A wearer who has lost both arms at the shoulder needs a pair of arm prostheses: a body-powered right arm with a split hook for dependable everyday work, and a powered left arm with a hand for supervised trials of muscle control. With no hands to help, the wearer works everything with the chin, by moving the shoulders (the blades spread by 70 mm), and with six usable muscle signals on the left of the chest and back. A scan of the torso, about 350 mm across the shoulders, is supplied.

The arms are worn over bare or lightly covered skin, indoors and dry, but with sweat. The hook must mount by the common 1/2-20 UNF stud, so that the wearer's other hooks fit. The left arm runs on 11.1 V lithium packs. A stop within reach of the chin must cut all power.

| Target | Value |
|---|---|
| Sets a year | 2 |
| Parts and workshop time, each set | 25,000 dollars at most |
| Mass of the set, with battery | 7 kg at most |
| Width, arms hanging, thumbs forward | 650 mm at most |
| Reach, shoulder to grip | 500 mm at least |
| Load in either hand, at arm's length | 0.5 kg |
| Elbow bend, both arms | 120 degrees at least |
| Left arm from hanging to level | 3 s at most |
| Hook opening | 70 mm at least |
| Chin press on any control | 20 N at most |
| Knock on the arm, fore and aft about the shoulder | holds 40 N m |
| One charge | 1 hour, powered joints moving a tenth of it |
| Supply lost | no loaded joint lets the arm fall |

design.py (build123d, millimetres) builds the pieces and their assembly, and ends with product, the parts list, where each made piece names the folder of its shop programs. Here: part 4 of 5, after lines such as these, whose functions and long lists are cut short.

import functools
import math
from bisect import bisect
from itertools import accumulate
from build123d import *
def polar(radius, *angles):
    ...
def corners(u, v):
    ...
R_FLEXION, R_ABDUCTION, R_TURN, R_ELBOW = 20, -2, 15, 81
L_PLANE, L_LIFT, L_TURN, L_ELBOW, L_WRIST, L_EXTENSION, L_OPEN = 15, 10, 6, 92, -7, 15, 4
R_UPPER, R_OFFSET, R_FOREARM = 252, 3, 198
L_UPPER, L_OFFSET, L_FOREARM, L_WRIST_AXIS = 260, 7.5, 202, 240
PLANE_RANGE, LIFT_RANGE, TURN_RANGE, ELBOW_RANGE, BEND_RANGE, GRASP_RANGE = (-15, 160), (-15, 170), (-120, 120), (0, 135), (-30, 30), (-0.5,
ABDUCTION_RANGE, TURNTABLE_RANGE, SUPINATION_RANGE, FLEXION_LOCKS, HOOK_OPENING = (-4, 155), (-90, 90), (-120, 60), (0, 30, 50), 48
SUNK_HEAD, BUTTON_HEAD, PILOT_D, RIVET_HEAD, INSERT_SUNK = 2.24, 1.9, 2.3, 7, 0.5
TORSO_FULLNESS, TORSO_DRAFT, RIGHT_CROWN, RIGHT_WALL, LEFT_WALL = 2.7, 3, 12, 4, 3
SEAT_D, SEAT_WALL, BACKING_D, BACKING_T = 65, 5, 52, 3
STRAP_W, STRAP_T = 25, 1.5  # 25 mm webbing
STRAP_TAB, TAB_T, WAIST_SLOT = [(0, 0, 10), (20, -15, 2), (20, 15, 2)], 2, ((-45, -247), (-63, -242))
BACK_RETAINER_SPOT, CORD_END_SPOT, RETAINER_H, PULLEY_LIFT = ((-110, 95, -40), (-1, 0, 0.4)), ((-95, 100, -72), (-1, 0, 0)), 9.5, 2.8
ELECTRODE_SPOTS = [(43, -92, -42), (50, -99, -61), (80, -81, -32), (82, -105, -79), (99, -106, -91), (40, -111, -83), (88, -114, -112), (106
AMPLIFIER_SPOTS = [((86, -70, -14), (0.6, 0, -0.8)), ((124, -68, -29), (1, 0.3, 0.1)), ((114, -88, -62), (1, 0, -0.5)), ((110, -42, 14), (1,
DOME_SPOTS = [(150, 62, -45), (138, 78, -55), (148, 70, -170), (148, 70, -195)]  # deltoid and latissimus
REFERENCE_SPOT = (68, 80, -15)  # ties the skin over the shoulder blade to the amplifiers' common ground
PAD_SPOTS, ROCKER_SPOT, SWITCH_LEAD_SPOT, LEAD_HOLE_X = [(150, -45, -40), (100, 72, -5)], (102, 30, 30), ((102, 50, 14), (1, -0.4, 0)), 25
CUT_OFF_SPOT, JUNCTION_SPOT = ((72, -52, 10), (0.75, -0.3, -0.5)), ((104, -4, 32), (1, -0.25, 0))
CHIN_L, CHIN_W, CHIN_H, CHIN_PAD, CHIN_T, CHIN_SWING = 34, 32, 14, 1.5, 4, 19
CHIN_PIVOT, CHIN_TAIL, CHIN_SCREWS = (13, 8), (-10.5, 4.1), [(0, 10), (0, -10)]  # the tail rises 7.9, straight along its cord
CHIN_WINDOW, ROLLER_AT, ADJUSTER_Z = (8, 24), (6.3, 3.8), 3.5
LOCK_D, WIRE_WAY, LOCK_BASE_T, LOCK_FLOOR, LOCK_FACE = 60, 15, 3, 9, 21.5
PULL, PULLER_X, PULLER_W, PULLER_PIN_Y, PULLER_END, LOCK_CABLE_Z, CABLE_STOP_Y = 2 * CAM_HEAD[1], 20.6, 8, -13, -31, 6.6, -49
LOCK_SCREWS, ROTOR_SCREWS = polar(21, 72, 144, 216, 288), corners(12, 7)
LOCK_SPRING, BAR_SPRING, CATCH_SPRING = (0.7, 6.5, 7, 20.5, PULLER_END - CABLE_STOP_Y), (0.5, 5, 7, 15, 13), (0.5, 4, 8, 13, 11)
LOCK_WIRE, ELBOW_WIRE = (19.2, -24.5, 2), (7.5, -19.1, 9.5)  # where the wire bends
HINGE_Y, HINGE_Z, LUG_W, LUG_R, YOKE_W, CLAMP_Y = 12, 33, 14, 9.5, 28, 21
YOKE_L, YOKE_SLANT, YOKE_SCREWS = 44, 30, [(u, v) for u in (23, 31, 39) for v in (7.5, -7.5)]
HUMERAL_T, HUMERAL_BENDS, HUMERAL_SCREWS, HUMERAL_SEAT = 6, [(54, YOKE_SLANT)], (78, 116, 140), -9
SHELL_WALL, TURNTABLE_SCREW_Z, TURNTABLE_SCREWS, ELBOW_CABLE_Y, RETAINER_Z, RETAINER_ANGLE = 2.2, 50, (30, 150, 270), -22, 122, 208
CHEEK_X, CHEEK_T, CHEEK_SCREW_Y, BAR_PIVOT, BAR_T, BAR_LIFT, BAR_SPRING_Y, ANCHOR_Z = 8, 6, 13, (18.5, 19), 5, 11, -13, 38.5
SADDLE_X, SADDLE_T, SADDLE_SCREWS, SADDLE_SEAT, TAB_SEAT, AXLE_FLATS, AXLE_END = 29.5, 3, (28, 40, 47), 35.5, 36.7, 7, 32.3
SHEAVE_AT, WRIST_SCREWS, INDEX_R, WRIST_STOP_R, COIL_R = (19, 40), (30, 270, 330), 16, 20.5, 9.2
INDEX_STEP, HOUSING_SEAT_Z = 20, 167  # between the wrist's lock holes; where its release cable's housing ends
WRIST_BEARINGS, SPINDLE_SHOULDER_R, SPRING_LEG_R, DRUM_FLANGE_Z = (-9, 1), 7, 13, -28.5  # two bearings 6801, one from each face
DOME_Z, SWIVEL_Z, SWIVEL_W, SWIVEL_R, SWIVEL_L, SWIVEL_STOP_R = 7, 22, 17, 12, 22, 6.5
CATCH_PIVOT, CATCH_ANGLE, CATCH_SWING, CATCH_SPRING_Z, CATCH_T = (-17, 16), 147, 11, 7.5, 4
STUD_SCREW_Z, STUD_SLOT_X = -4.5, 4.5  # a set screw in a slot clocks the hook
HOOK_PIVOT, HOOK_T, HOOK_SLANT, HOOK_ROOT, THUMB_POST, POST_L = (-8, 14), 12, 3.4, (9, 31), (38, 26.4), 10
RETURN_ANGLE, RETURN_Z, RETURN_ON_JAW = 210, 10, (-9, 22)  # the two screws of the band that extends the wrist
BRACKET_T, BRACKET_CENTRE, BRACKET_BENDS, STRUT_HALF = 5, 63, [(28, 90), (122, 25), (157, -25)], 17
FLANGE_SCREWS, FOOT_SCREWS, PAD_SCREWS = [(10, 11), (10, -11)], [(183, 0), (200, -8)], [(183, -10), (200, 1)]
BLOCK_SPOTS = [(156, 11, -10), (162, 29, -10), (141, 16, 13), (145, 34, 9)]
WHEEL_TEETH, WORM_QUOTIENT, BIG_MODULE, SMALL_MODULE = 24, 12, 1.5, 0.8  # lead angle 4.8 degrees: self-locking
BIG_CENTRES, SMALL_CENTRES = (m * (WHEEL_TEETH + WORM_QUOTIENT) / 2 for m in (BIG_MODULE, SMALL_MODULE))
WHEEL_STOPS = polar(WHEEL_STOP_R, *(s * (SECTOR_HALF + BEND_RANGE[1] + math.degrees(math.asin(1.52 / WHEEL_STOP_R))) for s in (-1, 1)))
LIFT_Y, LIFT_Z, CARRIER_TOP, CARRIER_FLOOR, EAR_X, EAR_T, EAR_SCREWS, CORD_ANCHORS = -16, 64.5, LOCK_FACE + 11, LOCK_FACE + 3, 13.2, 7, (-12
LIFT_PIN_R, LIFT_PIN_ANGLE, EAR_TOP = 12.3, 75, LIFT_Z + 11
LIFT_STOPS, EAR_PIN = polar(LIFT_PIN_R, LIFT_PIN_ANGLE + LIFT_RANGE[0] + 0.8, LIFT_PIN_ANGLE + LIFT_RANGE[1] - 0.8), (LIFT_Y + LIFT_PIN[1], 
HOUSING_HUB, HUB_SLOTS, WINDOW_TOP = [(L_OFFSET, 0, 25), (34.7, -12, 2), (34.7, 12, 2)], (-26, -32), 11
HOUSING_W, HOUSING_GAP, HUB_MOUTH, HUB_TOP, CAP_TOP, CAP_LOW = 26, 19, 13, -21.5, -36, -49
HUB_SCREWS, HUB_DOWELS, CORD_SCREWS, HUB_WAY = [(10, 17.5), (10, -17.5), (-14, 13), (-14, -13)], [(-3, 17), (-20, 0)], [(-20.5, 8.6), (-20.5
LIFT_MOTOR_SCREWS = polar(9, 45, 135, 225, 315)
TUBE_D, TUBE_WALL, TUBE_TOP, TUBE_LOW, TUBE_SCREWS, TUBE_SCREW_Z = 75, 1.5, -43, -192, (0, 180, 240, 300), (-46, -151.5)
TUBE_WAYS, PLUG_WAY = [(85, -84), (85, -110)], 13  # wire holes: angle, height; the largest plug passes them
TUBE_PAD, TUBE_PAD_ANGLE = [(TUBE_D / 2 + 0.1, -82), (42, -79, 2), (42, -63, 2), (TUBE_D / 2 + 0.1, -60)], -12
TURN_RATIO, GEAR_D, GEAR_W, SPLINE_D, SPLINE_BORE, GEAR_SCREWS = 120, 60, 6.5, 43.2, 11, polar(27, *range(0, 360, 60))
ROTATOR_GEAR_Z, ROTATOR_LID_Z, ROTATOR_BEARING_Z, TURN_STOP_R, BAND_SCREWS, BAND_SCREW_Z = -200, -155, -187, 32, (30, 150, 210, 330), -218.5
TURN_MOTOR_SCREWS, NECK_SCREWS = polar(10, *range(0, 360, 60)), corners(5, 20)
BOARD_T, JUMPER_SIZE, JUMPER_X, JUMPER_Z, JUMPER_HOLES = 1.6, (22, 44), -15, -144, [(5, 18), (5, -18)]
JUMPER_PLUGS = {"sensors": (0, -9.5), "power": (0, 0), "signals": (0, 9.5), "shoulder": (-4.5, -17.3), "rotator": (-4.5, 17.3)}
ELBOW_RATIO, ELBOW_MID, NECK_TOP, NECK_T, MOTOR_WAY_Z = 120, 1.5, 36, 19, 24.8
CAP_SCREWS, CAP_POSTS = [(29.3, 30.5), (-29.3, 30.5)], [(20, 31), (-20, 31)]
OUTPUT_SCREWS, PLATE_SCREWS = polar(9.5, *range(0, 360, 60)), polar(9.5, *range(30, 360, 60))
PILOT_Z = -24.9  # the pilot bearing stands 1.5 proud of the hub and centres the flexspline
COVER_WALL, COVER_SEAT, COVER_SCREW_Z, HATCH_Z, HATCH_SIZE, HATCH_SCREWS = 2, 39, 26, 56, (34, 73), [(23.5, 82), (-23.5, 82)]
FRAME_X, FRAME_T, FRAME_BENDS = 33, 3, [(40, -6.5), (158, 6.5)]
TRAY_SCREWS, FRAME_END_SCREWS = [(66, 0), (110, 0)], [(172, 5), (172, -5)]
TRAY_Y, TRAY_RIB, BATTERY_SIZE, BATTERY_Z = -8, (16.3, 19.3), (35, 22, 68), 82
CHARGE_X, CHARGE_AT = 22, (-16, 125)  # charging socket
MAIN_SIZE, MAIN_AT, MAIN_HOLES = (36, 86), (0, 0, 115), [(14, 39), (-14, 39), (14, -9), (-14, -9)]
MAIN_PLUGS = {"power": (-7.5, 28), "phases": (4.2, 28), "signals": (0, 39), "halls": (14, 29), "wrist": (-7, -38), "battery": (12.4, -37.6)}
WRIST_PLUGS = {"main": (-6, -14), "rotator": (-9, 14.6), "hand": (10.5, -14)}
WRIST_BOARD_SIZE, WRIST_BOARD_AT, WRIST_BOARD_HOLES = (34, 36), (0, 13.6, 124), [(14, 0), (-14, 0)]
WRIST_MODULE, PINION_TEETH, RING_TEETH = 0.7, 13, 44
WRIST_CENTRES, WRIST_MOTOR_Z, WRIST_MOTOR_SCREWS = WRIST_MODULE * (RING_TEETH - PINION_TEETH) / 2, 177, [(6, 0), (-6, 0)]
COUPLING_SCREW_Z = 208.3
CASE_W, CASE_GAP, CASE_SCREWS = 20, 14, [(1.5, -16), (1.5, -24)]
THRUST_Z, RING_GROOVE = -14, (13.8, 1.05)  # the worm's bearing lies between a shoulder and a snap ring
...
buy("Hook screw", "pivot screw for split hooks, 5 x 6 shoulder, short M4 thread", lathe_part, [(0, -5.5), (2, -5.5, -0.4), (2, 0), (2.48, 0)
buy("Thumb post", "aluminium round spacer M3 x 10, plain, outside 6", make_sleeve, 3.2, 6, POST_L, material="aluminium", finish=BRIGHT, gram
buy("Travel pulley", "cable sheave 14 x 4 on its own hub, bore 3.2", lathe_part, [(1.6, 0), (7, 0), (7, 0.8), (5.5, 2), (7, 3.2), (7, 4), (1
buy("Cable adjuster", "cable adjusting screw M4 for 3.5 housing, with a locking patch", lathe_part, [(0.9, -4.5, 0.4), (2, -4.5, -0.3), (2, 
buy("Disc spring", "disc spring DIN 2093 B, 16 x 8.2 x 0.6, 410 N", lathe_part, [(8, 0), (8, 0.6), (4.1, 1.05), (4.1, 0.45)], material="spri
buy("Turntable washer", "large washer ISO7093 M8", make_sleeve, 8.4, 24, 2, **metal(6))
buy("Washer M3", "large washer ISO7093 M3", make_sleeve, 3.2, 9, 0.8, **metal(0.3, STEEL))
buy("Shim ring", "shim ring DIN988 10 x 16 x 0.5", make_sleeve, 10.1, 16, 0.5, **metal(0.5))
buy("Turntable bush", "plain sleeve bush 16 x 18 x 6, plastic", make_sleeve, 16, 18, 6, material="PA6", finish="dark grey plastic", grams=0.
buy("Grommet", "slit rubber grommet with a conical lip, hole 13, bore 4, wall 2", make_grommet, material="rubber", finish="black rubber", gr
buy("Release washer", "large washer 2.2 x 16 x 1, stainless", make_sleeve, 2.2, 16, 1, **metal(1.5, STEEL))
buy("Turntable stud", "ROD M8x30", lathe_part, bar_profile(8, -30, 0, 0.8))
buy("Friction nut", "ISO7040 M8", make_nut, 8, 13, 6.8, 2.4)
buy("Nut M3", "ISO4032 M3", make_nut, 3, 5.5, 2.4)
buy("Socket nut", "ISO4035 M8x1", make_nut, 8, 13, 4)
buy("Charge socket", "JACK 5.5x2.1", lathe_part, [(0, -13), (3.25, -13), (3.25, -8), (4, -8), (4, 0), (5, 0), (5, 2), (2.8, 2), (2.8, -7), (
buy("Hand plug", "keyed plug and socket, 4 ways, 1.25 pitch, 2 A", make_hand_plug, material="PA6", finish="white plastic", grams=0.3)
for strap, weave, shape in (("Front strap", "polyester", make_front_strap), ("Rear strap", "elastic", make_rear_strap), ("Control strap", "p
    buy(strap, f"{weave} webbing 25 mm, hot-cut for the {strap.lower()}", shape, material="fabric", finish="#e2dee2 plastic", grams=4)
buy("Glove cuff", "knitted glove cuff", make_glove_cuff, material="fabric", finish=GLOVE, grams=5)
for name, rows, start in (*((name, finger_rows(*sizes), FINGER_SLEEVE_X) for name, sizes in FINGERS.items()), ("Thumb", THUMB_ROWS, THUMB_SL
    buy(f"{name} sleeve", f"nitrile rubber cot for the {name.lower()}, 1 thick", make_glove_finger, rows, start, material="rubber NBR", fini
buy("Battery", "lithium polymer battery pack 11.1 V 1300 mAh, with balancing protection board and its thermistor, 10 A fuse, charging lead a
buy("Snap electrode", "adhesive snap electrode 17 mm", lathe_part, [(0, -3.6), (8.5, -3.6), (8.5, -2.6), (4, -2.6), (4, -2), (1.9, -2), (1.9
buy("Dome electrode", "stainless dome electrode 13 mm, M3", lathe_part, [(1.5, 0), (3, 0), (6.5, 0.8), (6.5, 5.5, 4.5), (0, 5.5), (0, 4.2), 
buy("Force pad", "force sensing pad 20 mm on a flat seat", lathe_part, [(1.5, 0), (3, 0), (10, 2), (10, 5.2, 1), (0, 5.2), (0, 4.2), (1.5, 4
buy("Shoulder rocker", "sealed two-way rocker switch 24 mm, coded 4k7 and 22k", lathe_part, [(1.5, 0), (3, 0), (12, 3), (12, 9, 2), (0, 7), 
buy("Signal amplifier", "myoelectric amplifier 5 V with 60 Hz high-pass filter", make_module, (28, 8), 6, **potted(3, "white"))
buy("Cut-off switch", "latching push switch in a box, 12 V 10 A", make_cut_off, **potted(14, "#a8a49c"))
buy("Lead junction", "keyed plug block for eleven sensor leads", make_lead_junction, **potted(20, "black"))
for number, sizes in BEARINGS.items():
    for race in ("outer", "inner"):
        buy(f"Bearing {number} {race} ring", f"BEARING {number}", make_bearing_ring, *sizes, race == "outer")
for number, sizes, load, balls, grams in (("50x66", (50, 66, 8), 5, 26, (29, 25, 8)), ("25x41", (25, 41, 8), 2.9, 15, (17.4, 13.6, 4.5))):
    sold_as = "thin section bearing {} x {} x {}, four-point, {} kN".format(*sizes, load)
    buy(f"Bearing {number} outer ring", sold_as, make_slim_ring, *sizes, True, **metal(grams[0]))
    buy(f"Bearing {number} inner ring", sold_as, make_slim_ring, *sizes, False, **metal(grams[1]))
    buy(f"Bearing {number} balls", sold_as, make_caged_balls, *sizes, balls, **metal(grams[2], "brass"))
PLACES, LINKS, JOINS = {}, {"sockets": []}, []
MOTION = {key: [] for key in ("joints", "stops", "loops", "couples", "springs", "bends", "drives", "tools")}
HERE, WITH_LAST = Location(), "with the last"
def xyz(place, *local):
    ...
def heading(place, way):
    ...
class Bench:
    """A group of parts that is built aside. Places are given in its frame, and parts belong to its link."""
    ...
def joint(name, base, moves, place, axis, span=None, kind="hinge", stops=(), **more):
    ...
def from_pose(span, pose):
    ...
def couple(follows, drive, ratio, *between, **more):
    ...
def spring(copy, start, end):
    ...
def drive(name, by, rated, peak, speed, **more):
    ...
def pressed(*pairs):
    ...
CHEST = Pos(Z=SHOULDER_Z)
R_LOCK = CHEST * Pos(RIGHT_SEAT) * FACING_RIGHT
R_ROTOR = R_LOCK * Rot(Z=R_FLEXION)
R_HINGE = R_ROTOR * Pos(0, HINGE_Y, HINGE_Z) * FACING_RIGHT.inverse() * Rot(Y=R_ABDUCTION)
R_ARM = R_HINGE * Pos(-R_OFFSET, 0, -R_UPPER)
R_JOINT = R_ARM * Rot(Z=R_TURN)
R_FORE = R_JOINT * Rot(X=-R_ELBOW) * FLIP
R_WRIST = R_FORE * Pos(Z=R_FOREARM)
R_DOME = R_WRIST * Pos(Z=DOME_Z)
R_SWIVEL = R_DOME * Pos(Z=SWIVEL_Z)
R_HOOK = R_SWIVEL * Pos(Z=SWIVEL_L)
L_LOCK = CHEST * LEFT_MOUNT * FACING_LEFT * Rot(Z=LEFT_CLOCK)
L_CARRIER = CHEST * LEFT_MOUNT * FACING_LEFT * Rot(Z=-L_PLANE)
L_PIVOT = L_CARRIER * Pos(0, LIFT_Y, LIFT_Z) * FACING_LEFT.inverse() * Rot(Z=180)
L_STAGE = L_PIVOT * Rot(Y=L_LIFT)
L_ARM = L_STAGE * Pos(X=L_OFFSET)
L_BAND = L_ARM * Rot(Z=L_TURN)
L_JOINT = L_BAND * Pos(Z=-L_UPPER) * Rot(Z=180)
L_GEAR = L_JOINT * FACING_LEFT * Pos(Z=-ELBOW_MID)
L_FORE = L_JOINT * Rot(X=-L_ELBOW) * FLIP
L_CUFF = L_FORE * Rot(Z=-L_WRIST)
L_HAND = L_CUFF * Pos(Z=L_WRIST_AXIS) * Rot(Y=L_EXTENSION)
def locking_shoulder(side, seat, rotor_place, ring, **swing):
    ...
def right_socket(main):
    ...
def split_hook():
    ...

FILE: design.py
def right_wrist():
    dome = Bench("flexion unit", R_DOME, "right wrist")
    turn_stop = dome.dowels(2, 8, on("-z", -3.2, [(0, -WRIST_STOP_R)]), dome.put("Wrist dome"))
    dome.put("Wrist swivel", Pos(Z=SWIVEL_Z), link="right hook")
    dome.dowels(5, 40, on("+y", 20, [(0, SWIVEL_Z)]), "Wrist dome-1")
    flexion_stop = dome.dowels(3, 30, on("+y", 23, [(0, SWIVEL_Z - SWIVEL_STOP_R)]), "Wrist dome-1", 8)
    seat = on("-x", -12, [(0, CATCH_SPRING_Z)])[0]
    spring(dome.put("Catch spring", seat), ("right wrist", R_DOME * seat), ("wrist catch", R_DOME * seat * Pos(Z=CATCH_SPRING[-1])))
    catch = Bench("flexion catch", R_DOME, "wrist catch")
    lever = catch.put("Wrist catch")
    tooth = catch.dowels(2, 8, Pos(Z=SWIVEL_Z) * catch_place(0, 18), lever)
    catch.put("Release washer", on("-x", -31, [(0, 9)]))
    catch.screws("Cap", 2, 5, on("-x", -32, [(0, 9)]))
    dome.add(catch, Vector(heading(catch_place(0, 0), Z)), 30)
    dome.dowels(3, 24, on("+y", 16, [CATCH_PIVOT]), "Wrist dome-1", 4)
    dome.anchors(8, around(23, RETURN_Z, [RETURN_ANGLE]))
    wrist = Bench("right wrist unit", R_WRIST, "right forearm")
    housing = wrist.put("Wrist body")
    for z, way in zip(WRIST_BEARINGS, (-Z, Z)):
        pressed((wrist.bearing("6801", Pos(Z=z), "right wrist", way)[0], housing))
    plunger = wrist.put("Wrist lock body", Pos(Y=INDEX_R), -Z)
    pin = wrist.put("Wrist lock pin", Pos(Y=INDEX_R), WITH_LAST, "wrist lock")
    spring(wrist.put("Wrist lock spring", Pos(Y=INDEX_R), WITH_LAST), ("right forearm", R_WRIST * Pos(0, INDEX_R, -14)), ("wrist lock", R_WRIST * Pos(0, INDEX_R, -3)))
    wrist.add(dome, Z)
    wrist.on(R_DOME, "right wrist")
    # The spring is wound up by 150 degrees at full pronation and gives 44 to 97 N mm. The main cable's slant supinates the wrist against it with 25 N at most, less than opens the hook
    spring(wrist.put("Pronation spring", way=-Z, link="right forearm"), ("right forearm", R_DOME * Pos(COIL_R, 0, -12.5)), ("right wrist", R_DOME * Pos(-COIL_R, 0, -30)))
    wrist.dowels(3, 16, on("+y", 8, [(0, -34)]), wrist.put("Wrist drum", way=-Z))
    joint("wrist release", "right forearm", "wrist lock", R_WRIST * Pos(Y=INDEX_R), -Z, (0, 4), "slide", [(pin, plunger)] * 2)
    couple("wrist release", "wrist nudge", 4 / CHIN_SWING, cable=True)  # the adjuster leaves half of the lever's stroke slack
    joint("right wrist rotation", "right forearm", "right wrist", R_WRIST, Z, SUPINATION_RANGE, stops=[(housing, turn_stop)] * 2, after={"wrist nudge": CHIN_SWING}, holds_by=[pin, "Wrist dome-1"])
    joint("flexion release", "right wrist", "wrist catch", R_DOME * Pos(CATCH_PIVOT[0], 0, CATCH_PIVOT[1]), -Y, (0, CATCH_SWING))
    joint("right wrist flexion", "right wrist", "right hook", R_SWIVEL, Y, FLEXION_LOCKS[::2], stops=[("Wrist swivel-1", flexion_stop)] * 2, after={"flexion release": CATCH_SWING}, holds_by=[tooth, "Wrist swivel-1"])
    return wrist


def right_elbow():
    elbow = Bench("right elbow unit", R_JOINT, "right elbow")
    mid, shaft = CHEEK_X + CHEEK_T / 2, Rot(X=-R_ELBOW) * FACING_LEFT
    cheek = elbow.put("Elbow cheek", Pos(X=-mid))
    elbow.bushes(10, on("-x", -CHEEK_X - CHEEK_T), cheek)
    elbow.dowels(4, 28, on("+x", 14, [BAR_PIVOT]), cheek)
    elbow.put("Lock sector", shaft, link="right forearm")
    elbow.spacers(4, 5, on("+x", -7.8, [BAR_PIVOT]))
    elbow.put("Lock bar", way=X, link="elbow lock")
    elbow.spacers(4, 5, on("+x", 2.8, [BAR_PIVOT]))
    elbow.on(R_JOINT, "right forearm")
    elbow.key(10, 14, shaft)
    elbow.on(R_JOINT, "right elbow")
    elbow.bushes(10, on("+x", CHEEK_X + CHEEK_T), elbow.put("Elbow cheek", Pos(X=mid), X))
    seat = Pos(0, BAR_SPRING_Y, 25)
    spring(elbow.put("Bar spring", seat), ("right elbow", R_JOINT * seat * Pos(Z=BAR_SPRING[-1])), ("elbow lock", R_JOINT * seat))
    crown = Bench("elbow head", R_JOINT, "right elbow")
    head = crown.put("Elbow head")
    MOTION["bends"].append([crown.put("Alternator wire", Location(Plane(ELBOW_WIRE, Y, -X)), -Z, join=(head, "glue")), "Lock bar-1"])
    elbow.add(crown, Z, 60)
    elbow.screws("Countersunk", 4, 14, on("+z", 42, corners(mid, CHEEK_SCREW_Y)))
    post = elbow.put("Cable post", Pos(Y=ELBOW_CABLE_Y), join=(head, "press"))
    elbow.put("Turntable stud", Pos(Z=65.5), join=(head, "glue"))  # screwed in with thread locker
    elbow.put("Cork ring", Pos(Z=42), join=(head, "glue"))
    table = Bench("bushed turntable", R_ARM, "right upper arm")
    plate = table.put("Turntable")
    table.put("Turntable bush", Pos(Z=43.6), join=(plate, "press"))
    elbow.add(table, Z)
    elbow.put("Turntable washer", Pos(Z=50))
    for z in (52, 52.6):  # two nested discs press the cork with 800 N, which holds 11 N m
        elbow.put("Disc spring", Pos(Z=z))
    elbow.put("Friction nut", Pos(Z=53.35))
    elbow.put("Right elbow cap", way=-Z, travel=80)
    elbow.on(R_JOINT, "right forearm")
    axle = elbow.put("Elbow axle", shaft, X, travel=80)
    for facing, sign in ((FACING_LEFT, 1), (FACING_RIGHT, -1)):
        elbow.put("Shim ring", facing * Pos(Z=SADDLE_X - 14.5))
        elbow.spacers(10, 14, facing * Pos(Z=SADDLE_X - 14))
        elbow.put("Saddle strap", facing * Pos(Z=SADDLE_X) * Rot(Z=-90 - sign * R_ELBOW), join=(axle, "glue"))  # retaining compound fills the play on the flats
    joint("right turntable", "right upper arm", "right elbow", R_JOINT * Pos(Z=46), Z, from_pose(TURNTABLE_RANGE, R_TURN), stops=[(post, plate)] * 2, after={"right abduction": 85}, holds_by=["Cork ring-1", "Turntable-1"])
    joint("elbow release", "right elbow", "elbow lock", R_JOINT * Pos(0, *BAR_PIVOT), -X, (0, BAR_LIFT), stops=[("Lock bar-1", "Lock sector-1"), ("Lock bar-1", head)])
    couple("elbow release", "elbow nudge", BAR_LIFT / CHIN_SWING, cable=True)  # one nudge frees the elbow, the next locks it
    joint("right elbow flexion", "right elbow", "right forearm", R_JOINT, -X, from_pose(ELBOW_RANGE, R_ELBOW), after={"elbow nudge": CHIN_SWING}, holds_by=["Lock bar-1", "Lock sector-1"])
    return elbow


def right_arm(main):
    lock = locking_shoulder("right", R_LOCK, R_ROTOR, "Lock ring", after={"shoulder nudge": CHIN_SWING, "right abduction": 25})  # it has no stop: only the cables end its swing
    couple("right release", "shoulder nudge", PULL / CHIN_SWING, cable=True)
    main.on(R_LOCK, "sockets")
    main.add(lock, Z)
    main.put("Backing ring", Pos(Z=-SEAT_WALL - BACKING_T), -Z, travel=30)
    main.screws("Button", 4, 16, on("-z", -SEAT_WALL - BACKING_T, LOCK_SCREWS))
    main.on(R_ROTOR, "right rotor")
    lug = main.put("Abduction lug")
    main.screws("Countersunk", 4, 8, on("+z", LOCK_FACE + 3, ROTOR_SCREWS))
    bush = main.put("Friction bush", Pos(0, HINGE_Y, HINGE_Z) * FACING_LEFT, travel=20, join=(lug, "clamp"))
    main.screws("Button", 5, 20, Pos(0, CLAMP_Y, HINGE_Z + LUG_R))
    arm = Bench("right arm", R_HINGE * YOKE_PLACE, "right upper arm")
    yoke = arm.put("Yoke")
    arm.put("Humeral plate")
    arm.screws("Button", 4, 12, on("+z", HUMERAL_T, YOKE_SCREWS))
    arm.on(R_ARM, "right upper arm")
    arm.put("Right upper arm", way=-Z, travel=120)
    arm.screws("Button", 4, 14, [PLATE_ON_ARM * p for p in on("-z", HUMERAL_SEAT, [(u, 0) for u in HUMERAL_SCREWS])])
    insert = arm.inserts(4, ARM_RETAINER, "Right upper arm-1")
    arm.put(buy("Retainer stud", "ROD M4x10", lathe_part, bar_profile(4, -10, 0)), ARM_RETAINER * Pos(Z=5), join=(insert, "glue"))  # screwed in with thread locker
    arm.put("Cable retainer", ARM_RETAINER)
    arm.add(right_elbow(), -Z)
    arm.screws("Button", 3, 8, around(34.6, TURNTABLE_SCREW_Z, TURNTABLE_SCREWS))
    arm.on(R_FORE, "right forearm")
    arm.put("Right forearm", travel=100)
    side = Location(Plane((-TAB_SEAT, 0, 0), (0, 1, 0), (1, 0, 0)))
    tab = Bench("lift tab", R_FORE * side, "right forearm")
    tab.put("Lift tab", Pos(Z=-2))
    tab.screws("Button", 3, 10, Pos(SHEAVE_AT))
    tab.put("Travel pulley", on("-z", -2, [SHEAVE_AT]))
    tab.put("Nut M3", on("-z", -6, [SHEAVE_AT]))
    arm.add(tab, -X, 20)
    (tab_screw,) = on("-x", -TAB_SEAT - 2, [(0, SADDLE_SCREWS[0])])
    arm.put("Washer M3", tab_screw)
    arm.screws("Button", 3, 10, tab_screw * Pos(Z=0.8))
    arm.screws("Button", 3, 6, on("-x", -SADDLE_SEAT, [(0, z) for z in SADDLE_SCREWS[1:]]) + on("+x", SADDLE_SEAT, [(0, z) for z in SADDLE_SCREWS]))
    arm.add(right_wrist(), Z)
    arm.screws("Button", 3, 8, around(23.6, R_FOREARM - 4.5, WRIST_SCREWS))
    arm.add(split_hook(), Z, 30)
    arm.on(R_HOOK, "right hook")
    arm.screws("Set", 3, 4, on("+x", STUD_SLOT_X + 4, [(0, STUD_SCREW_Z)]))
    arm.on(R_JOINT, "right elbow")
    for facing in (FACING_LEFT, FACING_RIGHT):
        place = facing * Pos(Z=SADDLE_X + SADDLE_T)
        arm.put("Assist anchor", place)
        arm.put("Assist drum", place, WITH_LAST, "right forearm")
        arm.screws("Button", 3, 20, place * Pos(0, ANCHOR_Z, 11.5))
        arm.screws("Button", 4, 20, place * Pos(Z=14), link="right forearm")
    main.on(R_HINGE * YOKE_PLACE, "right upper arm")
    main.add(arm, Vector(heading(YOKE_PLACE.inverse(), -X)), 120)
    axle = main.put("Abduction axle", Rot(Y=90) * ON_Y, -Y, travel=35)
    main.dowels(3, 14, on("-z", -7, [(0, 10.5), (0, -10.5)]), yoke)
    joint("right abduction", "right rotor", "right upper arm", R_HINGE, Y, from_pose(ABDUCTION_RANGE, R_ABDUCTION), holds_by=[bush, axle])


def left_socket():
    socket = Bench("left socket", CHEST, "sockets")
    shell = socket.put("Left socket")
    outside = [("Signal amplifier", spot) for spot in AMPLIFIER_SPOTS] + [("Cut-off switch", CUT_OFF_SPOT), ("Lead junction", JUNCTION_SPOT)]
    inside = [("Dome electrode", p) for p in (*DOME_SPOTS, REFERENCE_SPOT)] + [("Force pad", p) for p in PAD_SPOTS] + [("Shoulder rocker", ROCKER_SPOT)]
    for piece, spot in outside:
        socket.put(piece, on_socket(*spot), travel=20)
        socket.screws("Countersunk", 3, 6, sunk(*spot))
    for piece, spot in inside:
        socket.put(piece, on_socket(spot, inside=True) * FLIP, travel=20)
        socket.screws("Button", 3, 6, on_socket(spot))
    for piece, spots, length in (("Shoulder block", BLOCK_SPOTS, 10), ("Strut pad", FOOT_SPOTS, 8)):
        block = Bench(piece.lower(), CHEST, "sockets")
        block.inserts(3, [on_socket(p) * Pos(Z=INSERT_SUNK) * FLIP for p in spots], block.put(piece))
        socket.add(block, X, 60)
        socket.screws("Countersunk", 3, length, [sunk(p) for p in spots])
    return socket


def worm_drive(name, place, link, angle, wheel_link, stops):
    """A worm case with its worm and motor. angle: how far its wheel stands turned."""
    case, spin, turning = Bench(f"{name} drive", place, link), Pos(X=SMALL_CENTRES) * Rot(Z=WHEEL_TEETH * angle), f"{name} worm"
    housing = case.put("Worm case")
    case.bushes(4, on("-z", 7, [(SMALL_CENTRES, 0)]), housing, lined=True)
    case.bushes(6, on("-y", CASE_GAP / 2) + on("+y", -CASE_GAP / 2), housing, lined=True)
    screw = case.put("Hand worm", spin, -Z, turning)
    outer, inner = case.bearing("686", spin * Pos(Z=THRUST_Z), turning, -Z)
    case.retaining_ring(13, 11.4, 13.7, Pos(SMALL_CENTRES, 0, THRUST_Z) * FLIP)
    motor = case.put("Hand motor", spin * Pos(Z=-16), -Z)
    shaft = case.put("Hand motor shaft", spin * Pos(Z=-16), WITH_LAST, turning)
    case.screws("Set", 3, 8, on("-x", SMALL_CENTRES - 16, [(0, -20)]))
    wheel = case.put("Hand wheel", Rot(Y=angle) * FLIP * ON_Y, -X, wheel_link, 30)
    pins = [case.dowels(3, 20, on("+y", CASE_W / 2, [spot]), housing) for spot in stops]
    pressed((outer, housing), (inner, screw))
    joint(f"{name} motor", link, turning, place * spin, Z)
    return case, screw, wheel, (motor, shaft), [(wheel, pin) for pin in pins]


def gloved(piece, place, link):
    bench = Bench(f"gloved {piece.lower()}", L_HAND * place, link)
    bench.put(f"{piece} sleeve", join=(bench.put(piece), "glue"), in_place="opened")  # stretched and rolled on
    return bench


def left_hand():
    hand = Bench("hand", L_HAND, "hand")
    hand.put("Hand frame")
    bend, bend_worm, bend_wheel, bend_motor, bend_stops = worm_drive("flexion", L_HAND * BEND_CASE, "hand", L_EXTENSION, "left wrist", WHEEL_STOPS)
    grasp, grasp_worm, grasp_wheel, grasp_motor, grasp_stops = worm_drive("grasp", L_HAND * GRASP_CASE, "hand", -CRANK_TURN - GRASP_CLOCK, "thumb", WHEEL_STOPS[:1])
    hand.add(bend, -Y)
    hand.screws("Countersunk", 3, 12, [BEND_CASE * p for p in on("-y", CASE_W / 2 - GRASP_Y, CASE_SCREWS)])
    hand.add(grasp, Y)
    hand.screws("Countersunk", 3, 12, [GRASP_CASE * p for p in on("+y", GRASP_Y - CASE_W / 2, CASE_SCREWS)])
    linkage = Bench("grasp linkage", L_HAND, "grasp link")
    linkage.put("Grasp link", Location(Plane(LINK_ENDS[0] - Y, LINK_ENDS[1] - LINK_ENDS[0], Y)))
    cranks = []
    for shaft, link, way in ((THUMB_SHAFT, "thumb", -X), (FINGER_SHAFT, "fingers", X)):
        cranks.append(linkage.put("Crank", shaft, way, link))
        linkage.dowels(3, 5, shaft * Pos(CRANK_R, 0, 2.5), cranks[-1], link=link)
    hand.add(linkage, -X, 40)
    hand.on(L_HAND, "thumb")
    hand.put("Thumb axle", THUMB_SHAFT)
    hand.dowels(2, 10, THUMB_SHAFT * on("+y", 5)[0], cranks[0])
    hand.dowels(2, 12, THUMB_SHAFT * around(6, GRASP_Y, [90 + GRASP_CLOCK])[0], grasp_wheel)
    hand.on(L_HAND, "fingers")
    for piece, y in zip(FINGERS, FINGER_YS):  # all four are pinned to the axle
        hand.add(gloved(piece, Pos(FINGER_AXIS[0], y, FINGER_AXIS[1]) * Rot(Y=L_OPEN - FINGER_SET) * Location(Plane((0, 0, 0), Z, X)), "fingers"), Z, 60)
    hand.put("Finger axle", FINGER_SHAFT, travel=85)
    hand.dowels(2, 10, FINGER_SHAFT * on("+y", 5)[0], cranks[1])
    hand.dowels(2, 16, [FINGER_SHAFT * p for p in on("-x", -8, [(0, y) for y in FINGER_YS])], "Finger axle-1")
    hand.on(L_CUFF, "left wrist")
    coupling = hand.put("Wrist coupling", way=-Z)
    hand.put("Wrist axle", Pos(Z=L_WRIST_AXIS) * ON_Y)
    hand.dowels(2, 12, on("+x", 6, [(12.5, L_WRIST_AXIS), (-12.5, L_WRIST_AXIS)]), coupling)
    hand.dowels(2, 12, on("-z", L_WRIST_AXIS - 6), bend_wheel)
    hand.on(L_HAND, "hand")
    hand.put("Glove back", way=X)
    hand.screws("Button", 3, 5, on("+x", 19.5, SHELL_SCREWS[1:]))
    hand.put("Glove palm", way=-X, travel=40)
    hand.screws("Button", 3, 6, on("-x", 11.5, SHELL_SCREWS[:1]))
    hand.add(gloved("Thumb", Pos(THUMB_AXIS[0], THUMB_Y, THUMB_AXIS[1]) * Rot(Y=-90 - THUMB_SET - L_OPEN), "thumb"), Y, 60)
    hand.dowels(2, 20, THUMB_SHAFT * on("-y", -10, [(0, THUMB_Y)])[0], "Thumb axle-1", link="thumb")
    joint("left wrist flexion", "left wrist", "hand", L_HAND, -Y, from_pose(BEND_RANGE, -L_EXTENSION), stops=bend_stops)
    joint("grasp", "hand", "thumb", L_HAND * THUMB_SHAFT * Pos(Z=GRASP_Y), -Z, from_pose(GRASP_RANGE, L_OPEN), stops=[("Thumb sleeve-1", "Middle finger sleeve-1"), *grasp_stops])
    joint("finger swing", "hand", "fingers", L_HAND * FINGER_SHAFT, Z)
    joint("link swing", "thumb", "grasp link", L_HAND * Pos(LINK_ENDS[0]), Y)
    MOTION["loops"].append({"between": ["grasp link", "fingers"], "at": xyz(L_HAND, LINK_ENDS[1]), "axis": heading(L_HAND, Y)})
    couple("flexion motor", "left wrist flexion", -WHEEL_TEETH, bend_worm, bend_wheel)
    couple("grasp motor", "grasp", WHEEL_TEETH, grasp_worm, grasp_wheel)
    drive("left wrist flexion", bend_motor, 1.4, 2.8, 80, brake=True)  # 0.15 N m x 24 x 0.4; no brake but the self-locking worm
    drive("grasp", grasp_motor, 1.4, 2.8, 80, brake=True)  # 8.5 to 17 N at the rubber tips, which hold 14 to 27 N by friction; the worm keeps the grip
    MOTION["tools"].append({"on": "Hand frame-1", "at": xyz(L_HAND, -35, 10, 95), "payload_kg": 0.5})
    return hand


def wrist_rotator():
    rotator, ratio = Bench("wrist rotator", L_FORE, "left forearm"), RING_TEETH / PINION_TEETH
    housing = rotator.put("Wrist housing")
    axis, spin = Pos(0, -WRIST_CENTRES, 0), Rot(Z=-90 - L_WRIST * ratio)
    motor = rotator.put("Wrist motor", axis * Pos(Z=WRIST_MOTOR_Z), -Z)
    shaft = rotator.put("Wrist motor shaft", axis * spin * Pos(Z=WRIST_MOTOR_Z), WITH_LAST, "wrist pinion")
    rotator.screws("Countersunk", 2, 6, [axis * p for p in on("+z", 180, WRIST_MOTOR_SCREWS)])
    pinion = rotator.put("Wrist pinion", axis * spin, link="wrist pinion", join=(shaft, "glue"))  # retaining compound: the gearhead bears no pressing
    spindle = Bench("wrist spindle", L_CUFF, "left wrist")
    hub = spindle.put("Wrist spindle")
    gear = spindle.put("Wrist ring gear", way=-Z, join=(hub, "press"))
    outer, inner = spindle.bearing("25x41", Pos(Z=190), "left wrist", outer_link="left forearm")
    pressed((outer, housing), (inner, hub))
    rotator.add(spindle, Z, 40)
    rotator.retaining_ring(41, 38, 42.2, Pos(Z=198))
    rotator.put("Slip ring stem", join=(housing, "glue"))
    capsule = rotator.put("Slip ring capsule", way=WITH_LAST, link="left wrist", join=(hub, "press"))
    rotator.put("Hand plug", Rot(Z=-L_WRIST) * Pos(Z=205), link="left wrist", join=(capsule, "glue"))
    joint("left wrist rotation", "left forearm", "left wrist", L_FORE * Pos(Z=194), Z)
    joint("wrist motor", "left forearm", "wrist pinion", L_FORE * axis * Pos(Z=WRIST_MOTOR_Z), Z)
    couple("wrist motor", "left wrist rotation", ratio, pinion, gear)
    drive("left wrist rotation", (motor, shaft), 1.1, 2.2, 78)  # 0.37 N m x 44 / 13 x 0.9
    return rotator


def left_elbow():
    elbow = Bench("left elbow unit", L_GEAR, "left elbow")
    housing = elbow.put("Elbow housing")
    outer, inner = elbow.bearing("6805", Pos(Z=-29.9), "left forearm")
    output = Bench("elbow output", L_GEAR * Rot(Z=90 - L_ELBOW), "left forearm")
    hub = output.put("Output hub")
    spindle = Bench("elbow spindle", L_GEAR, "elbow rotor")
    shaft = spindle.put("Motor shaft")
    pilot_outer, pilot_inner = spindle.bearing("685", Pos(Z=PILOT_Z), "elbow rotor", -Z, "left forearm")
    output.add(spindle, Z)  # a split sleeve presses on the outer ring, with the bare hub on the anvil
    cup = output.put("Elbow flexspline")
    output.put("Clamp washer", Pos(Z=-17.8))
    output.screws("Cap", 3, 12, on("+z", -16.3, OUTPUT_SCREWS))
    output.on(L_GEAR, "elbow rotor")
    plug = output.put("Elbow wave generator")
    output.screws("Set", 3, 5, on("+x", 8.5, [(0, 8.8)]))
    elbow.add(output, Z)
    elbow.put("Elbow circular spline")
    rotor = elbow.put("Elbow rotor", Pos(Z=13.3), link="elbow rotor")
    sleeve = elbow.put("Rotor sleeve", link="elbow rotor", join=(rotor, "glue"))
    bell = Bench("elbow motor", L_GEAR, "left elbow")
    can = bell.put("Motor housing")
    bell.put("Clutch ring", way=-Z, join=(can, "glue"))  # retaining compound: a press fit would narrow its race
    bell.put("Clutch core", way=WITH_LAST, link="elbow rotor", join=(sleeve, "glue"))
    stator = bell.put("Elbow stator", Pos(Z=13.3), -Z, join=(can, "glue"))
    elbow.add(bell, Z)
    elbow.screws("Cap", 3, 16, on("+z", 10, GEAR_SCREWS))
    pressed((outer, housing), (inner, hub), (pilot_outer, hub), (pilot_inner, shaft))
    elbow.on(L_BAND, "left elbow")
    elbow.put("Rotator plate")
    elbow.screws("Cap", 4, 10, on("+z", -221, NECK_SCREWS))
    joint("left elbow flexion", "left elbow", "left forearm", L_JOINT, -X, from_pose(ELBOW_RANGE, L_ELBOW), stops=[("Forearm plate-1", housing)] * 2)
    joint("elbow motor", "left elbow", "elbow rotor", L_JOINT, -X)
    couple("elbow motor", "left elbow flexion", -ELBOW_RATIO, plug, cup, unit=True)
    drive("left elbow flexion", (stator, rotor), 8.4, 16, 120, brake=True)  # 0.1 N m x 120 x 0.7; no brake but the clutch that blocks back-driving
    return elbow


def humeral_rotator():
    rotator = Bench("humeral rotator", L_ARM, "left upper arm")
    sleeve = rotator.put("Rotator sleeve")
    outer, inner = rotator.bearing("50x66", Pos(Z=ROTATOR_BEARING_Z), "left elbow")
    rotator.retaining_ring(66, 62.6, 67.4, Pos(Z=-179))
    mesh = Pos(Z=ROTATOR_GEAR_Z) * FLIP
    lower = Bench("ring gear adapter", L_BAND, "left elbow")
    band = lower.put("Rotator band")
    stop = lower.dowels(3, 8, Pos(TURN_STOP_R, 0, -189.5), band)
    ring = lower.put("Rotator ring gear", mesh)
    lower.screws("Cap", 3, 12, on("-z", ROTATOR_GEAR_Z - GEAR_W, GEAR_SCREWS))
    rotator.add(lower, -Z)
    rotator.retaining_ring(50, 48.8, 53.4, Pos(Z=-179), link="left elbow")
    pressed((outer, sleeve), (inner, band))
    core = Bench("rotator drive", L_ARM, "left upper arm")
    core.put("Rotator lid")
    cup = core.put("Rotator flexspline", mesh)
    motor = core.put("Rotator motor", mesh * Pos(Z=-0.5))
    shaft = core.put("Rotator motor shaft", mesh * Pos(Z=-0.5) * Rot(Z=-90), WITH_LAST, "rotator rotor")
    core.screws("Countersunk", 3, 12, on("+z", -151, TURN_MOTOR_SCREWS))
    plug = core.put("Rotator wave generator", mesh, link="rotator rotor")
    core.screws("Set", 3, 6, mesh * on("+x", 8, [(0, 8.8)])[0], link="rotator rotor")
    posts = [(JUMPER_X + x, y) for x, y in JUMPER_HOLES]
    core.spacers(3, 7, on("+z", -151, posts))
    core.put("Jumper board", Pos(JUMPER_X, 0, JUMPER_Z))
    core.screws("Button", 3, 12, on("+z", JUMPER_Z + BOARD_T, posts))
    rotator.add(core, Z)
    rotator.add(left_elbow(), -Z)
    rotator.on(L_BAND, "left elbow")
    rotator.screws("Button", 3, 6, around(36, BAND_SCREW_Z, BAND_SCREWS))
    joint("humeral rotation", "left upper arm", "left elbow", L_ARM * Pos(Z=ROTATOR_BEARING_Z + 4), Z, from_pose(TURN_RANGE, L_TURN), stops=[(stop, sleeve)] * 2)
    joint("rotator motor", "left upper arm", "rotator rotor", L_ARM * Pos(Z=ROTATOR_GEAR_Z), Z)
    couple("rotator motor", "humeral rotation", TURN_RATIO + 1, plug, ring, unit=True)
    drive("humeral rotation", (motor, shaft), 3.8, 9, 90)  # 0.045 N m x 121 x 0.7
    return rotator


def powered_shoulder():
    arm, spin = Bench("left arm", L_STAGE, "left upper arm"), Pos(X=BIG_CENTRES) * Rot(Z=-WHEEL_TEETH * L_LIFT)
    housing = arm.put("Worm housing")
    arm.bushes(6, on("-z", WINDOW_TOP, [(BIG_CENTRES, 0)]), housing, 6, lined=True)
    arm.bushes(12, on("-y", HOUSING_GAP / 2) + on("+y", -HOUSING_GAP / 2), housing, lined=True)
    screw = arm.put("Shoulder worm", spin, -Z, "shoulder worm")
    outer, inner = arm.bearing("6001", spin * Pos(Z=-44), "shoulder worm", -Z)
    arm.put("Worm cover", way=X, join=(housing, "glue"))
    arm.on(L_ARM, "left upper arm")
    arm.dowels(3, 10, on("-z", CAP_TOP - 5.3, HUB_DOWELS), housing)
    arm.anchors(8, on("+z", HUB_TOP, CORD_SCREWS))
    top = Bench("shoulder motor unit", L_ARM, "left upper arm")
    cap = top.put("Arm cap")
    motor = top.put("Shoulder motor", Pos(WORM_X, 0, CAP_LOW), -Z)
    shaft = top.put("Shoulder motor shaft", Pos(X=-L_OFFSET) * spin * Pos(Z=CAP_LOW), WITH_LAST, "shoulder worm")
    top.screws("Countersunk", 2.5, 8, on("+z", -44.6, [(WORM_X + x, y) for x, y in LIFT_MOTOR_SCREWS]))
    arm.add(top, -Z)
    arm.screws("Cap", 4, 12, on("-z", CAP_TOP - 5.5, HUB_SCREWS))
    pressed((outer, cap), (inner, screw))
    tube = arm.put("Arm tube", way=-Z, travel=120)
    arm.put("Grommet", [p for angle, z in TUBE_WAYS for p in around(TUBE_D / 2, z, [angle])], travel=10, join=(tube, "snap"))
    arm.put("Tube pad", Rot(Z=TUBE_PAD_ANGLE), X, join=(tube, "glue"))
    arm.screws("Button", 3, 6, around(TUBE_D / 2, TUBE_SCREW_Z[0], TUBE_SCREWS))
    arm.add(humeral_rotator(), -Z)
    arm.screws("Button", 3, 8, around(TUBE_D / 2, TUBE_SCREW_Z[1], TUBE_SCREWS))
    joint("shoulder elevation", "left rotor", "left upper arm", L_PIVOT, Y, from_pose(LIFT_RANGE, L_LIFT), stops=[(housing, "Dowel 4x40-1")] * 2)
    joint("shoulder motor", "left upper arm", "shoulder worm", L_STAGE * spin, Z)
    couple("shoulder motor", "shoulder elevation", -WHEEL_TEETH, screw, "Shoulder wheel-1")
    drive("shoulder elevation", (motor, shaft), 16, 22, 35, brake=True)  # 1.6 N m x 24 x 0.42, its peak set by the current limit; no brake but the self-locking worm
    return arm

def left_forearm(arm):
    arm.on(L_JOINT, "left elbow")
    arm.put("Left elbow cap", way=X)
    arm.put("Left elbow cap", Rot(Z=180), -X)
    arm.screws("Tapping", 2.9, 13, on("+x", 5, CAP_SCREWS[:1]) + on("-x", -5, CAP_SCREWS[1:]))
    arm.on(L_FORE, "left forearm")
    arm.put("Forearm plate", FRAME_PLACES[1])
    arm.screws("Countersunk", 3, 10, on_frame(0, FRAME_T, PLATE_SCREWS)[6:])
    tray = Bench("controller tray", L_FORE, "left forearm")
    floor, posts = tray.put("Battery tray"), [(x, MAIN_AT[2] - y) for x, y in MAIN_HOLES]
    tray.inserts(2.5, on("+y", MAIN_AT[1], posts), floor)
    tray.inserts(3, on("-y", -28, HATCH_SCREWS), floor)
    tray.put("Charge socket", on("+x", CHARGE_X, [CHARGE_AT]), travel=20)
    tray.put("Socket nut", Pos(CHARGE_X - 3, *CHARGE_AT) * FACING_RIGHT, travel=12)
    tray.put("Main board", Pos(MAIN_AT) * ON_Y)
    tray.screws("Button", 2.5, 6, on("+y", MAIN_AT[1] + BOARD_T, posts[:2]))
    tray.spacers(2.5, 12, on("+y", MAIN_AT[1] + BOARD_T, posts[2:]))
    tray.put("Wrist board", Pos(WRIST_BOARD_AT) * ON_Y)
    tray.screws("Button", 2.5, 20, on("+y", WRIST_BOARD_AT[1] + BOARD_T, posts[2:]))
    arm.add(tray, X)
    arm.add(wrist_rotator(), Z, 60)
    side = Bench("outer forearm plate", L_FORE * FRAME_PLACES[0], "left forearm")
    side.bushes(8, FLIP, side.put("Forearm plate"))
    arm.add(side, X, 30)
    arm.screws("Tapping", 2.9, 9.5, on_frame(1, FRAME_T, TRAY_SCREWS))
    arm.screws("Countersunk", 3, 8, on_frame(2, FRAME_T, FRAME_END_SCREWS))
    arm.put("Forearm cover", travel=250)
    arm.screws("Button", 3, 6, around(COVER_SEAT, COVER_SCREW_Z, (0, 180)))
    arm.put("Battery", Pos(0, TRAY_Y - BATTERY_SIZE[1] / 2, BATTERY_Z), -Y)
    arm.put("Battery hatch", way=-Y)
    arm.screws("Button", 3, 8, on("-y", -31, HATCH_SCREWS))
    arm.on(L_CUFF, "left wrist")
    arm.add(left_hand(), Z, 40)
    arm.screws("Button", 3, 8, around(16, COUPLING_SCREW_Z, (90, 270)))
    cuff = arm.put("Glove cuff", join=("Wrist coupling-1", "press"), in_place="opened")  # the elastic cuff is stretched over the hand and grips the flange
    MOTION["bends"] += [[cuff, "Glove back-1"], [cuff, "Glove palm-1"]]


def left_arm(main):
    lock = locking_shoulder("left", L_LOCK, L_CARRIER * Rot(Z=90), "Gold lock ring", span=from_pose(PLANE_RANGE, L_PLANE), after={"left release": PULL})
    lock.on(CHEST * BRACKET_PLACE, "sockets")
    lock.put("Shoulder bracket", way=Vector(heading(BRACKET_SEAT, -Z)))
    lock.on(L_LOCK, "sockets")
    lock.screws("Countersunk", 4, 12, on("-z", -BRACKET_T, LOCK_SCREWS))
    main.on(L_LOCK, "sockets")
    main.add(lock, Z)
    main.on(CHEST * BRACKET_PLACE, "sockets")
    main.screws("Tapping", 2.9, 13, on("-z", 0, FLANGE_SCREWS))
    main.screws("Tapping", 2.9, 13, [BRACKET_LEAVES[3] * p for p in on("-z", 0, FOOT_SCREWS)])
    fork = Bench("wheel fork", L_CARRIER, "left rotor")
    fork.put("Wheel carrier")
    fork.put("Pivot ear", [Pos(X=EAR_MID), Pos(X=-EAR_MID)])
    fork.screws("Countersunk", 4, 12, on("-z", LOCK_FACE, [(s * EAR_MID, y) for s in (1, -1) for y in EAR_SCREWS]))
    fork.anchors(12, on("+z", CARRIER_TOP, CORD_ANCHORS))
    main.on(L_CARRIER, "left rotor")
    main.add(fork, Z)
    main.screws("Countersunk", 4, 16, on("+z", CARRIER_TOP, [(v, u) for u, v in ROTOR_SCREWS if u > 0]))
    main.screws("Countersunk", 4, 8, on("+z", CARRIER_FLOOR, [(v, u) for u, v in ROTOR_SCREWS if u < 0]))
    arm = powered_shoulder()
    left_forearm(arm)
    arm.on(L_PIVOT, "left rotor")
    wheel = arm.put("Shoulder wheel", ON_Y, Z * 0.4 - X, travel=50)
    main.add(arm, Z)
    main.put("Lift axle", L_CARRIER.inverse() * L_PIVOT * ON_Y)
    main.screws("Set", 4, 5, on("+z", EAR_TOP, [(EAR_MID, LIFT_Y), (-EAR_MID, LIFT_Y)]))
    pin = main.dowels(4, 40, on("+x", 20, [EAR_PIN]), wheel)
    pressed((pin, "Pivot ear-1"), (pin, "Pivot ear-2"))


def lay_out():
    main = Bench("prostheses", CHEST, "sockets")
    right_socket(main)
    right_arm(main)
    main.on(CHEST, "sockets")
    main.add(left_socket(), X)
    main.put("Rear strap", way=Y, travel=15)
    hanger = Bench("control strap", CHEST, "sockets")
    hanger.put("Control strap")
    hanger.on(CHEST * pulley_place(), "sockets")
    hanger.put("Washer M3", FLIP)
    hanger.screws("Button", 3, 10, on("-z", -0.8))
    hanger.put("Travel pulley", Pos(Z=STRAP_T))
    hanger.put("Nut M3", Pos(Z=STRAP_T + 4))
    main.add(hanger, Y, 15)
    buckle, tab = rivet_spots()[1][0], rivet_spots()[-1][0]
    main.spacers(4, 3, on_socket(*buckle), travel=15)
    main.put("Front strap", join=(main.put("Buckle", on_socket(*buckle) * Pos(Z=3), travel=15), "tie"), in_place="threaded")  # folded round the bar and closed by hook and loop
    main.put("Strap tab", on_socket(*tab) * Pos(Z=STRAP_T), travel=15, join=("Front strap-1", "sew"))
    for side, socket in ((-1, "Right socket-1"), (1, "Left socket-1")):
        for spot in rivet_spots()[side]:
            top = on_socket(*spot) * Pos(Z={buckle: 4.5, tab: STRAP_T + TAB_T}.get(spot, STRAP_T))
            grip = round((top.position - on_socket(*spot, True).position).length - 0.01, 1)
            piece = buy(f"Rivet 4x{grip:g}", f"countersunk copper rivet 4, set over {grip:g}", make_rivet, grip - 0.27, material="copper", finish="nickel", grams=1.4, set=True)
            rivet = main.put(piece, top, travel=15, join=(socket, "stake"))
            JOINS.extend([[rivet, "Buckle-1", "stake"]] if spot == buckle else [])
    main.put("Snap electrode", [on_socket(p, inside=True) * Pos(Z=-0.3) for p in ELECTRODE_SPOTS], Y, travel=20)  # they stick to the skin and hang on their leads, not on the socket
    left_arm(main)
    return main.steps


# ======== Cables. A station is a link and a point.

HOUSING, CORD, WHITE, DARK, RED = "#b08a78 plastic", "#d8d4c8 plastic", "#e6e0cc plastic", "black rubber", "#8c2420 plastic"


def via(link, frame, *points):
    return [(link, (frame * Pos(p)).position) for p in points]


def cable(d, finish, stations):
    """A cable whose direction at each station leans toward the nearer neighbour."""
    runs = [b - a for (_, a), (_, b) in zip(stations, stations[1:])]
    pulls = [Vector(), *(run / run.dot(run) for run in runs), Vector()]
    return {"d": d, "finish": finish, "through": [[link, list(p), list((a + b).normalized())] for (link, p), a, b in zip(stations, pulls, pulls[1:])]}


def bowden(d, start, housed, end):
    return [cable(d, HOUSING, housed), cable(1.2, CORD, start + housed + end)]


def chin_cable(lock, housed, end):
    """The cord leaves the lever's eye, runs down beside it, under the roller and out through the adjuster."""
    place, (y, z), wall = CHEST * chin_place(lock) * Pos(X=CHIN_TAIL[0]), ROLLER_AT, CHIN_W / 2
    eye = via(f"{lock} chin lever", place, (0, CHIN_T / 2, CHIN_TAIL[1]))
    roller = via("sockets", place, *((0, y + u, z + v) for u, v in polar(3.1, 200, 260, 315)), (0, CHIN_WINDOW[1] / 2 - 0.5, ADJUSTER_Z))
    return bowden(3.5, eye + roller, via("sockets", place, (0, wall + 4, ADJUSTER_Z), (0, wall + 11, ADJUSTER_Z)) + housed, end)


def control_cables():
    # It runs round a pulley on the control strap, so 60 mm of spread between the sockets draw the 117 that elbow and hook need
    back = CHEST * on_socket(*BACK_RETAINER_SPOT)
    doubled = via("sockets", CHEST * on_socket(*CORD_END_SPOT), (0, 0, RETAINER_H), (-9, 0, RETAINER_H)) + via("sockets", CHEST * pulley_place(), *((*p, STRAP_T + 2) for p in polar(6.5, 270, 180, 90)))
    main = via("sockets", back, (-9, 0, RETAINER_H), (9, 0, RETAINER_H)) + via("sockets", CHEST, (-190, 88, 5), (-226, 78, 54), (-255, 61, 79), (-278, 41, 72), (-285, 14, 14))
    main += via("right upper arm", R_ARM * ARM_RETAINER, (-9, 0, RETAINER_H), (9, 0, RETAINER_H), (75, 0, RETAINER_H))
    to_hook = via("right forearm", R_FORE * Pos(-TAB_SEAT - 4, *SHEAVE_AT), (0, 0, -6.5), (0, -6.5, 0), (2, -1, 14), (26, 13, 110)) + via("hook thumb", R_HOOK * Pos(HOOK_T / 2 + POST_L - 1, *THUMB_POST), (-3, 0, -16), (0, 0, -3))
    return_band = via("right wrist", R_DOME * Rot(Z=RETURN_ANGLE), (24.5, 0, RETURN_Z + 2.7), (22.8, 0, 26)) + via("right hook", R_HOOK * Pos(-HOOK_T / 2 - 1.5, *RETURN_ON_JAW), (0, 0, -2.7))
    elbow = via("sockets", CHEST, (-150, -55, 30), (-184, -60, 55), (-225, -59, 68), (-257, -55, 47), (-256, -44, 12)) + via("right upper arm", R_ARM, (-15, -14, 207), (-12, -16, 170))
    elbow += via("right elbow", R_JOINT, (0, ELBOW_CABLE_Y, 72), (0, ELBOW_CABLE_Y, 58), (0, ELBOW_CABLE_Y, 51))
    wrist = via("sockets", CHEST, (-138, -80, -2), (-173, -88, 24), (-218, -86, 43), (-252, -84, 20), (-249, -84, -20)) + via("right upper arm", R_ARM, (10, -40, 146), (20, -40, 76))
    slack = [(*polar(r, angle)[0], z) for r, angle, z in ((26, 40, 53), (28, -5, 62), (28, -50, 71), (27, -95, 80), (26.5, -140, 90), (25, -185, 102), (23, -225, 118), (19, -255, 136))]  # one turn inside the forearm pays out as the arm is raised
    wrist += via("right forearm", R_FORE, (8, 34, 44), *slack, (0, INDEX_R, HOUSING_SEAT_Z - 12), (0, INDEX_R, HOUSING_SEAT_Z))
    shoulder = via("sockets", CHEST, (-135, 62, 36), (-180, 68, -10), (-194, 32, -72)) + via("sockets", R_LOCK, (2, -90, -7), (19, -75, -2), (PULLER_X, CABLE_STOP_Y - 7, LOCK_CABLE_Z))
    puller = (PULLER_X, PULLER_END + 4, LOCK_CABLE_Z)
    pull_loop = via("left puller", L_LOCK, puller) + via("sockets", L_LOCK * Pos(PULLER_X, 0, LOCK_CABLE_Z), (0, -50, 0), (0, -64, 0), (9, -95, 0), (0, -108, 0), (-9, -95, 0), (-1.2, -68, 0))
    return [
        *bowden(4.5, doubled, main, to_hook),
        *chin_cable("elbow", elbow, via("elbow lock", R_JOINT, (0, ELBOW_CABLE_Y, 25.5))),
        *chin_cable("wrist", wrist, via("wrist lock", R_WRIST, (0, INDEX_R, -17))),
        *chin_cable("shoulder", shoulder, via("right puller", R_LOCK, puller)),
        cable(1.2, DARK, pull_loop),
        cable(2, "#c9bb82 rubber", return_band),
    ]


def balance_cords():
    """Elastic cords from the carrier over the ears to the arm. Their eyes turn on the anchors' spacers."""
    return [cable(2.5, CORD, via("left rotor", L_CARRIER, (u, v, CARRIER_TOP + 1.5), (u, LIFT_Y + 18.5, LIFT_Z), (u, LIFT_Y + 6.5, EAR_TOP + 1.5)) + via("left upper arm", L_ARM, (x - 2, 1.7 * y, -6), (x, y, HUB_TOP + 1.5))) for (u, v), (x, y) in zip(CORD_ANCHORS, CORD_SCREWS)]


def along_socket(start, end, lift):
    """Stations between two places, lifted off the left socket's outer wall; below it if negative."""
    a, b = start.position, end.position
    count = max(2, round((b - a).length / 28))
    return [station for k in range(1, count) for station in via("sockets", CHEST * on_socket(tuple(a + (b - a) * k / count)), (0, 0, lift))]


def sensor_leads():
    junction, leads = on_socket(*JUNCTION_SPOT), []

    def out_through(spot, radius, hole):
        place = on_socket(spot, tuple(hole.position - Vector(spot))) * Pos(radius, 0, -LEFT_WALL - 2.5)
        return via("sockets", CHEST * place, (0, 0, 0)) + along_socket(place, hole, -LEFT_WALL - 9) + via("sockets", CHEST * hole, (0, 0, -LEFT_WALL - 1), (0, 0, 0.5))

    def to_junction(start, port, side, lift):
        plug = junction * Pos(10 * port - 20, 17 * side, 10)
        return along_socket(start, plug * Pos(Y=8 * side), lift) + via("sockets", CHEST * plug, (0, 8 * side, 0), (0, 0, 0))

    contacts = ELECTRODE_SPOTS + DOME_SPOTS
    for k, (spot, port) in enumerate(zip(AMPLIFIER_SPOTS, (1, 4, 2, 3, 1, 0))):
        amplifier = on_socket(*spot)
        for contact, colour in zip(contacts[2 * k:2 * k + 2], (RED, DARK)):
            leads.append(cable(1.2, colour, out_through(contact, 4 if contact in ELECTRODE_SPOTS else 6.5, lead_hole(spot)) + via("sockets", CHEST * amplifier, (19, 0, 3.5), (14, 0, 3.5))))
        leads.append(cable(2, DARK, via("sockets", CHEST * amplifier, (-14, 0, 3), (-19, 0, 4)) + to_junction(amplifier * Pos(X=-19), port, 1 if spot[0][1] > 0 else -1, 19)))
    hole, switch = lead_hole(SWITCH_LEAD_SPOT), on_socket(*CUT_OFF_SPOT)
    for port, (spot, radius) in enumerate(zip((*PAD_SPOTS, ROCKER_SPOT), (10, 10, 10.5)), 2):
        leads.append(cable(1.5, DARK, out_through(spot, radius, hole) + to_junction(hole, port, 1, 12)))
    leads.append(cable(1.2, DARK, out_through(REFERENCE_SPOT, 6.5, hole) + via("sockets", CHEST * hole, (0, 0, 9)) + via("sockets", CHEST * junction, (-26, 28, 10), (-35, 6, 7), (-27, 0, 7))))
    return leads + [cable(2, RED, via("sockets", CHEST * switch, (0, 15, 8), (0, 20, 9)) + to_junction(switch * Pos(Y=20), 0, -1, 12)[-2:])]


def arm_wiring():
    upper, fore, hand = (functools.partial(via, *on_link) for on_link in (("left upper arm", L_ARM), ("left forearm", L_FORE), ("hand", L_HAND)))

    def jumper(plug, *heights):
        return upper(*((JUMPER_X + JUMPER_PLUGS[plug][0], JUMPER_PLUGS[plug][1], JUMPER_Z + BOARD_T + h) for h in heights))

    def plugged(at, plug, *heights):
        return fore(*((plug[0], at[1] + BOARD_T + h, at[2] - plug[1]) for h in heights))

    def main(plug, *heights):
        return plugged(MAIN_AT, MAIN_PLUGS[plug], *heights)

    def wrist(plug, *heights):
        return plugged(WRIST_BOARD_AT, WRIST_PLUGS[plug], *heights)

    ((x, y),) = polar(1, TUBE_WAYS[0][0])
    trunk = via("sockets", CHEST * on_socket(*JUNCTION_SPOT), (27, 0, 7), (35, -4, 9)) + via("sockets", CHEST * LEFT_MOUNT * FACING_LEFT, (-34, 22, -42), (-33, 3, -20), (-19, 0, -14), (-9, 0, -13), (0, 0, -2))
    trunk += via("left rotor", L_CARRIER, (0, 2, 18), (0, 5.3, 30), (8, 10, 37), (27, 5, 44)) + upper((-4, -38, -14), (-3, -27, -28), (-3, -15, -28.5), (*HUB_WAY, -38), (*HUB_WAY, -46))
    wires = [cable(4, WHITE, trunk + jumper("sensors", 30, 0))]
    drops = [(-7, 48, -95), (-14, 39, -135), (-14, 41, -190)], [(2, 48, -122), (-8, 42, -160), (5, 43, -198)]
    # Loops over the boards pay out as the elbow straightens and the rotator turns
    loops = [(6, 34, 50), (8, 28, 80), (9, 25.5, 105), (8, 24.5, 125), (0, 24.5, 133), (-8, 24.5, 125), (-9, 26, 102), (-7.5, 21, 89)], [(-6, 34, 50), (-2, 25, 78), (0, 21, 112), (9.5, 20, 121), (19, 20, 112), (19, 22, 90), (10, 19, 78)]
    for (_, z), plug, drop, loop in zip(TUBE_WAYS, ("power", "signals"), drops, loops):
        run = jumper(plug, 0, z - JUMPER_Z - 20) + upper((30 * x, 30 * y, z), (35 * x, 35 * y, z), (40 * x, 40 * y, z), *drop)
        wires.append(cable(3, WHITE, run + fore(*loop) + main(plug, 10, 0)))
    past_wrist = via("left wrist", L_CUFF, (-2.5, 0, 211), (-3, 0, 215), (-6, 0, 220), (-14, 0, 228))
    to_battery = fore((0, -25, BATTERY_Z + BATTERY_SIZE[2] / 2 + 8), (3, -24, 132), (12, -15, 146), (12.4, -6, 158), (12.4, 1, 160.5), (12.4, 12, 160)) + main("battery", 13, 0)
    to_elbow = fore((4, 16, 69), (-12, 9, 65), (-19, 3, 56), (-8, 0, 47), (12, 0, 47)) + via("left elbow", L_GEAR, *((-r, 0, MOTOR_WAY_Z) for r in (37, 28, 18.5)))
    return wires + [
        cable(2.5, RED, jumper("shoulder", 0, 16) + upper((-8, -20, -117), (10, -19, -132), (WORM_X, -8, -147), (WORM_X, -4, CAP_LOW - 92))),
        cable(2.5, RED, jumper("rotator", 0, 16) + upper((-10, 15, -118), (-1, 4, -128), (0, 0, -150), (0, 0, -157.5))),
        cable(3.5, DARK, main("phases", 0, 14) + to_elbow),
        cable(1.8, DARK, main("halls", 0, 10) + to_elbow),
        *(cable(2.4, colour, [(link, p + L_FORE.x_axis.direction * side) for link, p in to_battery]) for colour, side in ((RED, -2), (DARK, 2))),
        *(cable(1.5, colour, fore((CHARGE_X - 13, CHARGE_AT[0] + side, CHARGE_AT[1]), (5, CHARGE_AT[0] + side, 123), (3, CHARGE_AT[0] + side, BATTERY_Z + BATTERY_SIZE[2] / 2))) for colour, side in ((RED, -1.5), (DARK, 1.5))),
        cable(2.5, DARK, main("wrist", 0, 16) + fore((-6.5, 23.5, 145)) + wrist("main", 5, 0)),
        cable(1.8, RED, wrist("rotator", 0, 6) + fore((-16, 21, 112), (-20.5, 13, 120), (-20.5, 3, 130), (-19, -6, 133), (-10, -13, 130), (-3, -13, WRIST_MOTOR_Z - 42))),
        cable(2.5, DARK, wrist("hand", 0, 5) + fore((6, 21, 147), (0, 10, 158), (0, 1, 170), (0, 0, 177), (0, 0, 190))),
        cable(1.8, RED, past_wrist + hand((-14, 0, 8), (-9, 0, 22), (-18, -6, 36), (-8, -8, 54), (8, -7, 58), (SMALL_CENTRES - 3, -5, 52))),
        cable(1.8, DARK, past_wrist + hand((-14, 3, 8), (-11, 6, 22), (-15, 7, 34), (-9, 7, 50), (-2, 7, 68), (-1, 11, 85), (1.5, 16, 89.5), (4, 19, 86))),
    ]


def cables():
    return control_cables() + balance_cords() + sensor_leads() + arm_wiring()


def made_entry(name):
    shape = SAME_SHAPE.get(name, name)
    return {"folder": shape.lower().replace(" ", "_"), "material": MADE[name][0], "finish": MADE[name][1], **({"threads": MATING_THREADS[shape]} if shape in MATING_THREADS else {}), **({"flexible": True} if name == "Alternator wire" else {})}


def from_the_sockets(joints, link="sockets"):
    return [each for j in joints if j["on"] == link for each in (j, *from_the_sockets(joints, j["moves"]))]


def copies(name, piece=None):
    piece = piece or SHAPES[name]()
    return [place * piece for place in PLACES[name]]


if __name__ == "__main__":
    order = lay_out()
    assembly = Compound(children=[
        *copies("Right socket", make_right_socket()),  # Right socket
        *copies("Left socket", make_left_socket()),  # Left socket
        *copies("Buckle", make_buckle()),  # Buckle
        *copies("Strap tab", make_strap_tab()),  # Strap tab
        *copies("Backing ring", make_backing_ring()),  # Backing ring
        *copies("Shoulder bracket", make_shoulder_bracket()),  # Shoulder bracket
        *copies("Shoulder block", make_shoulder_block()),  # Shoulder block
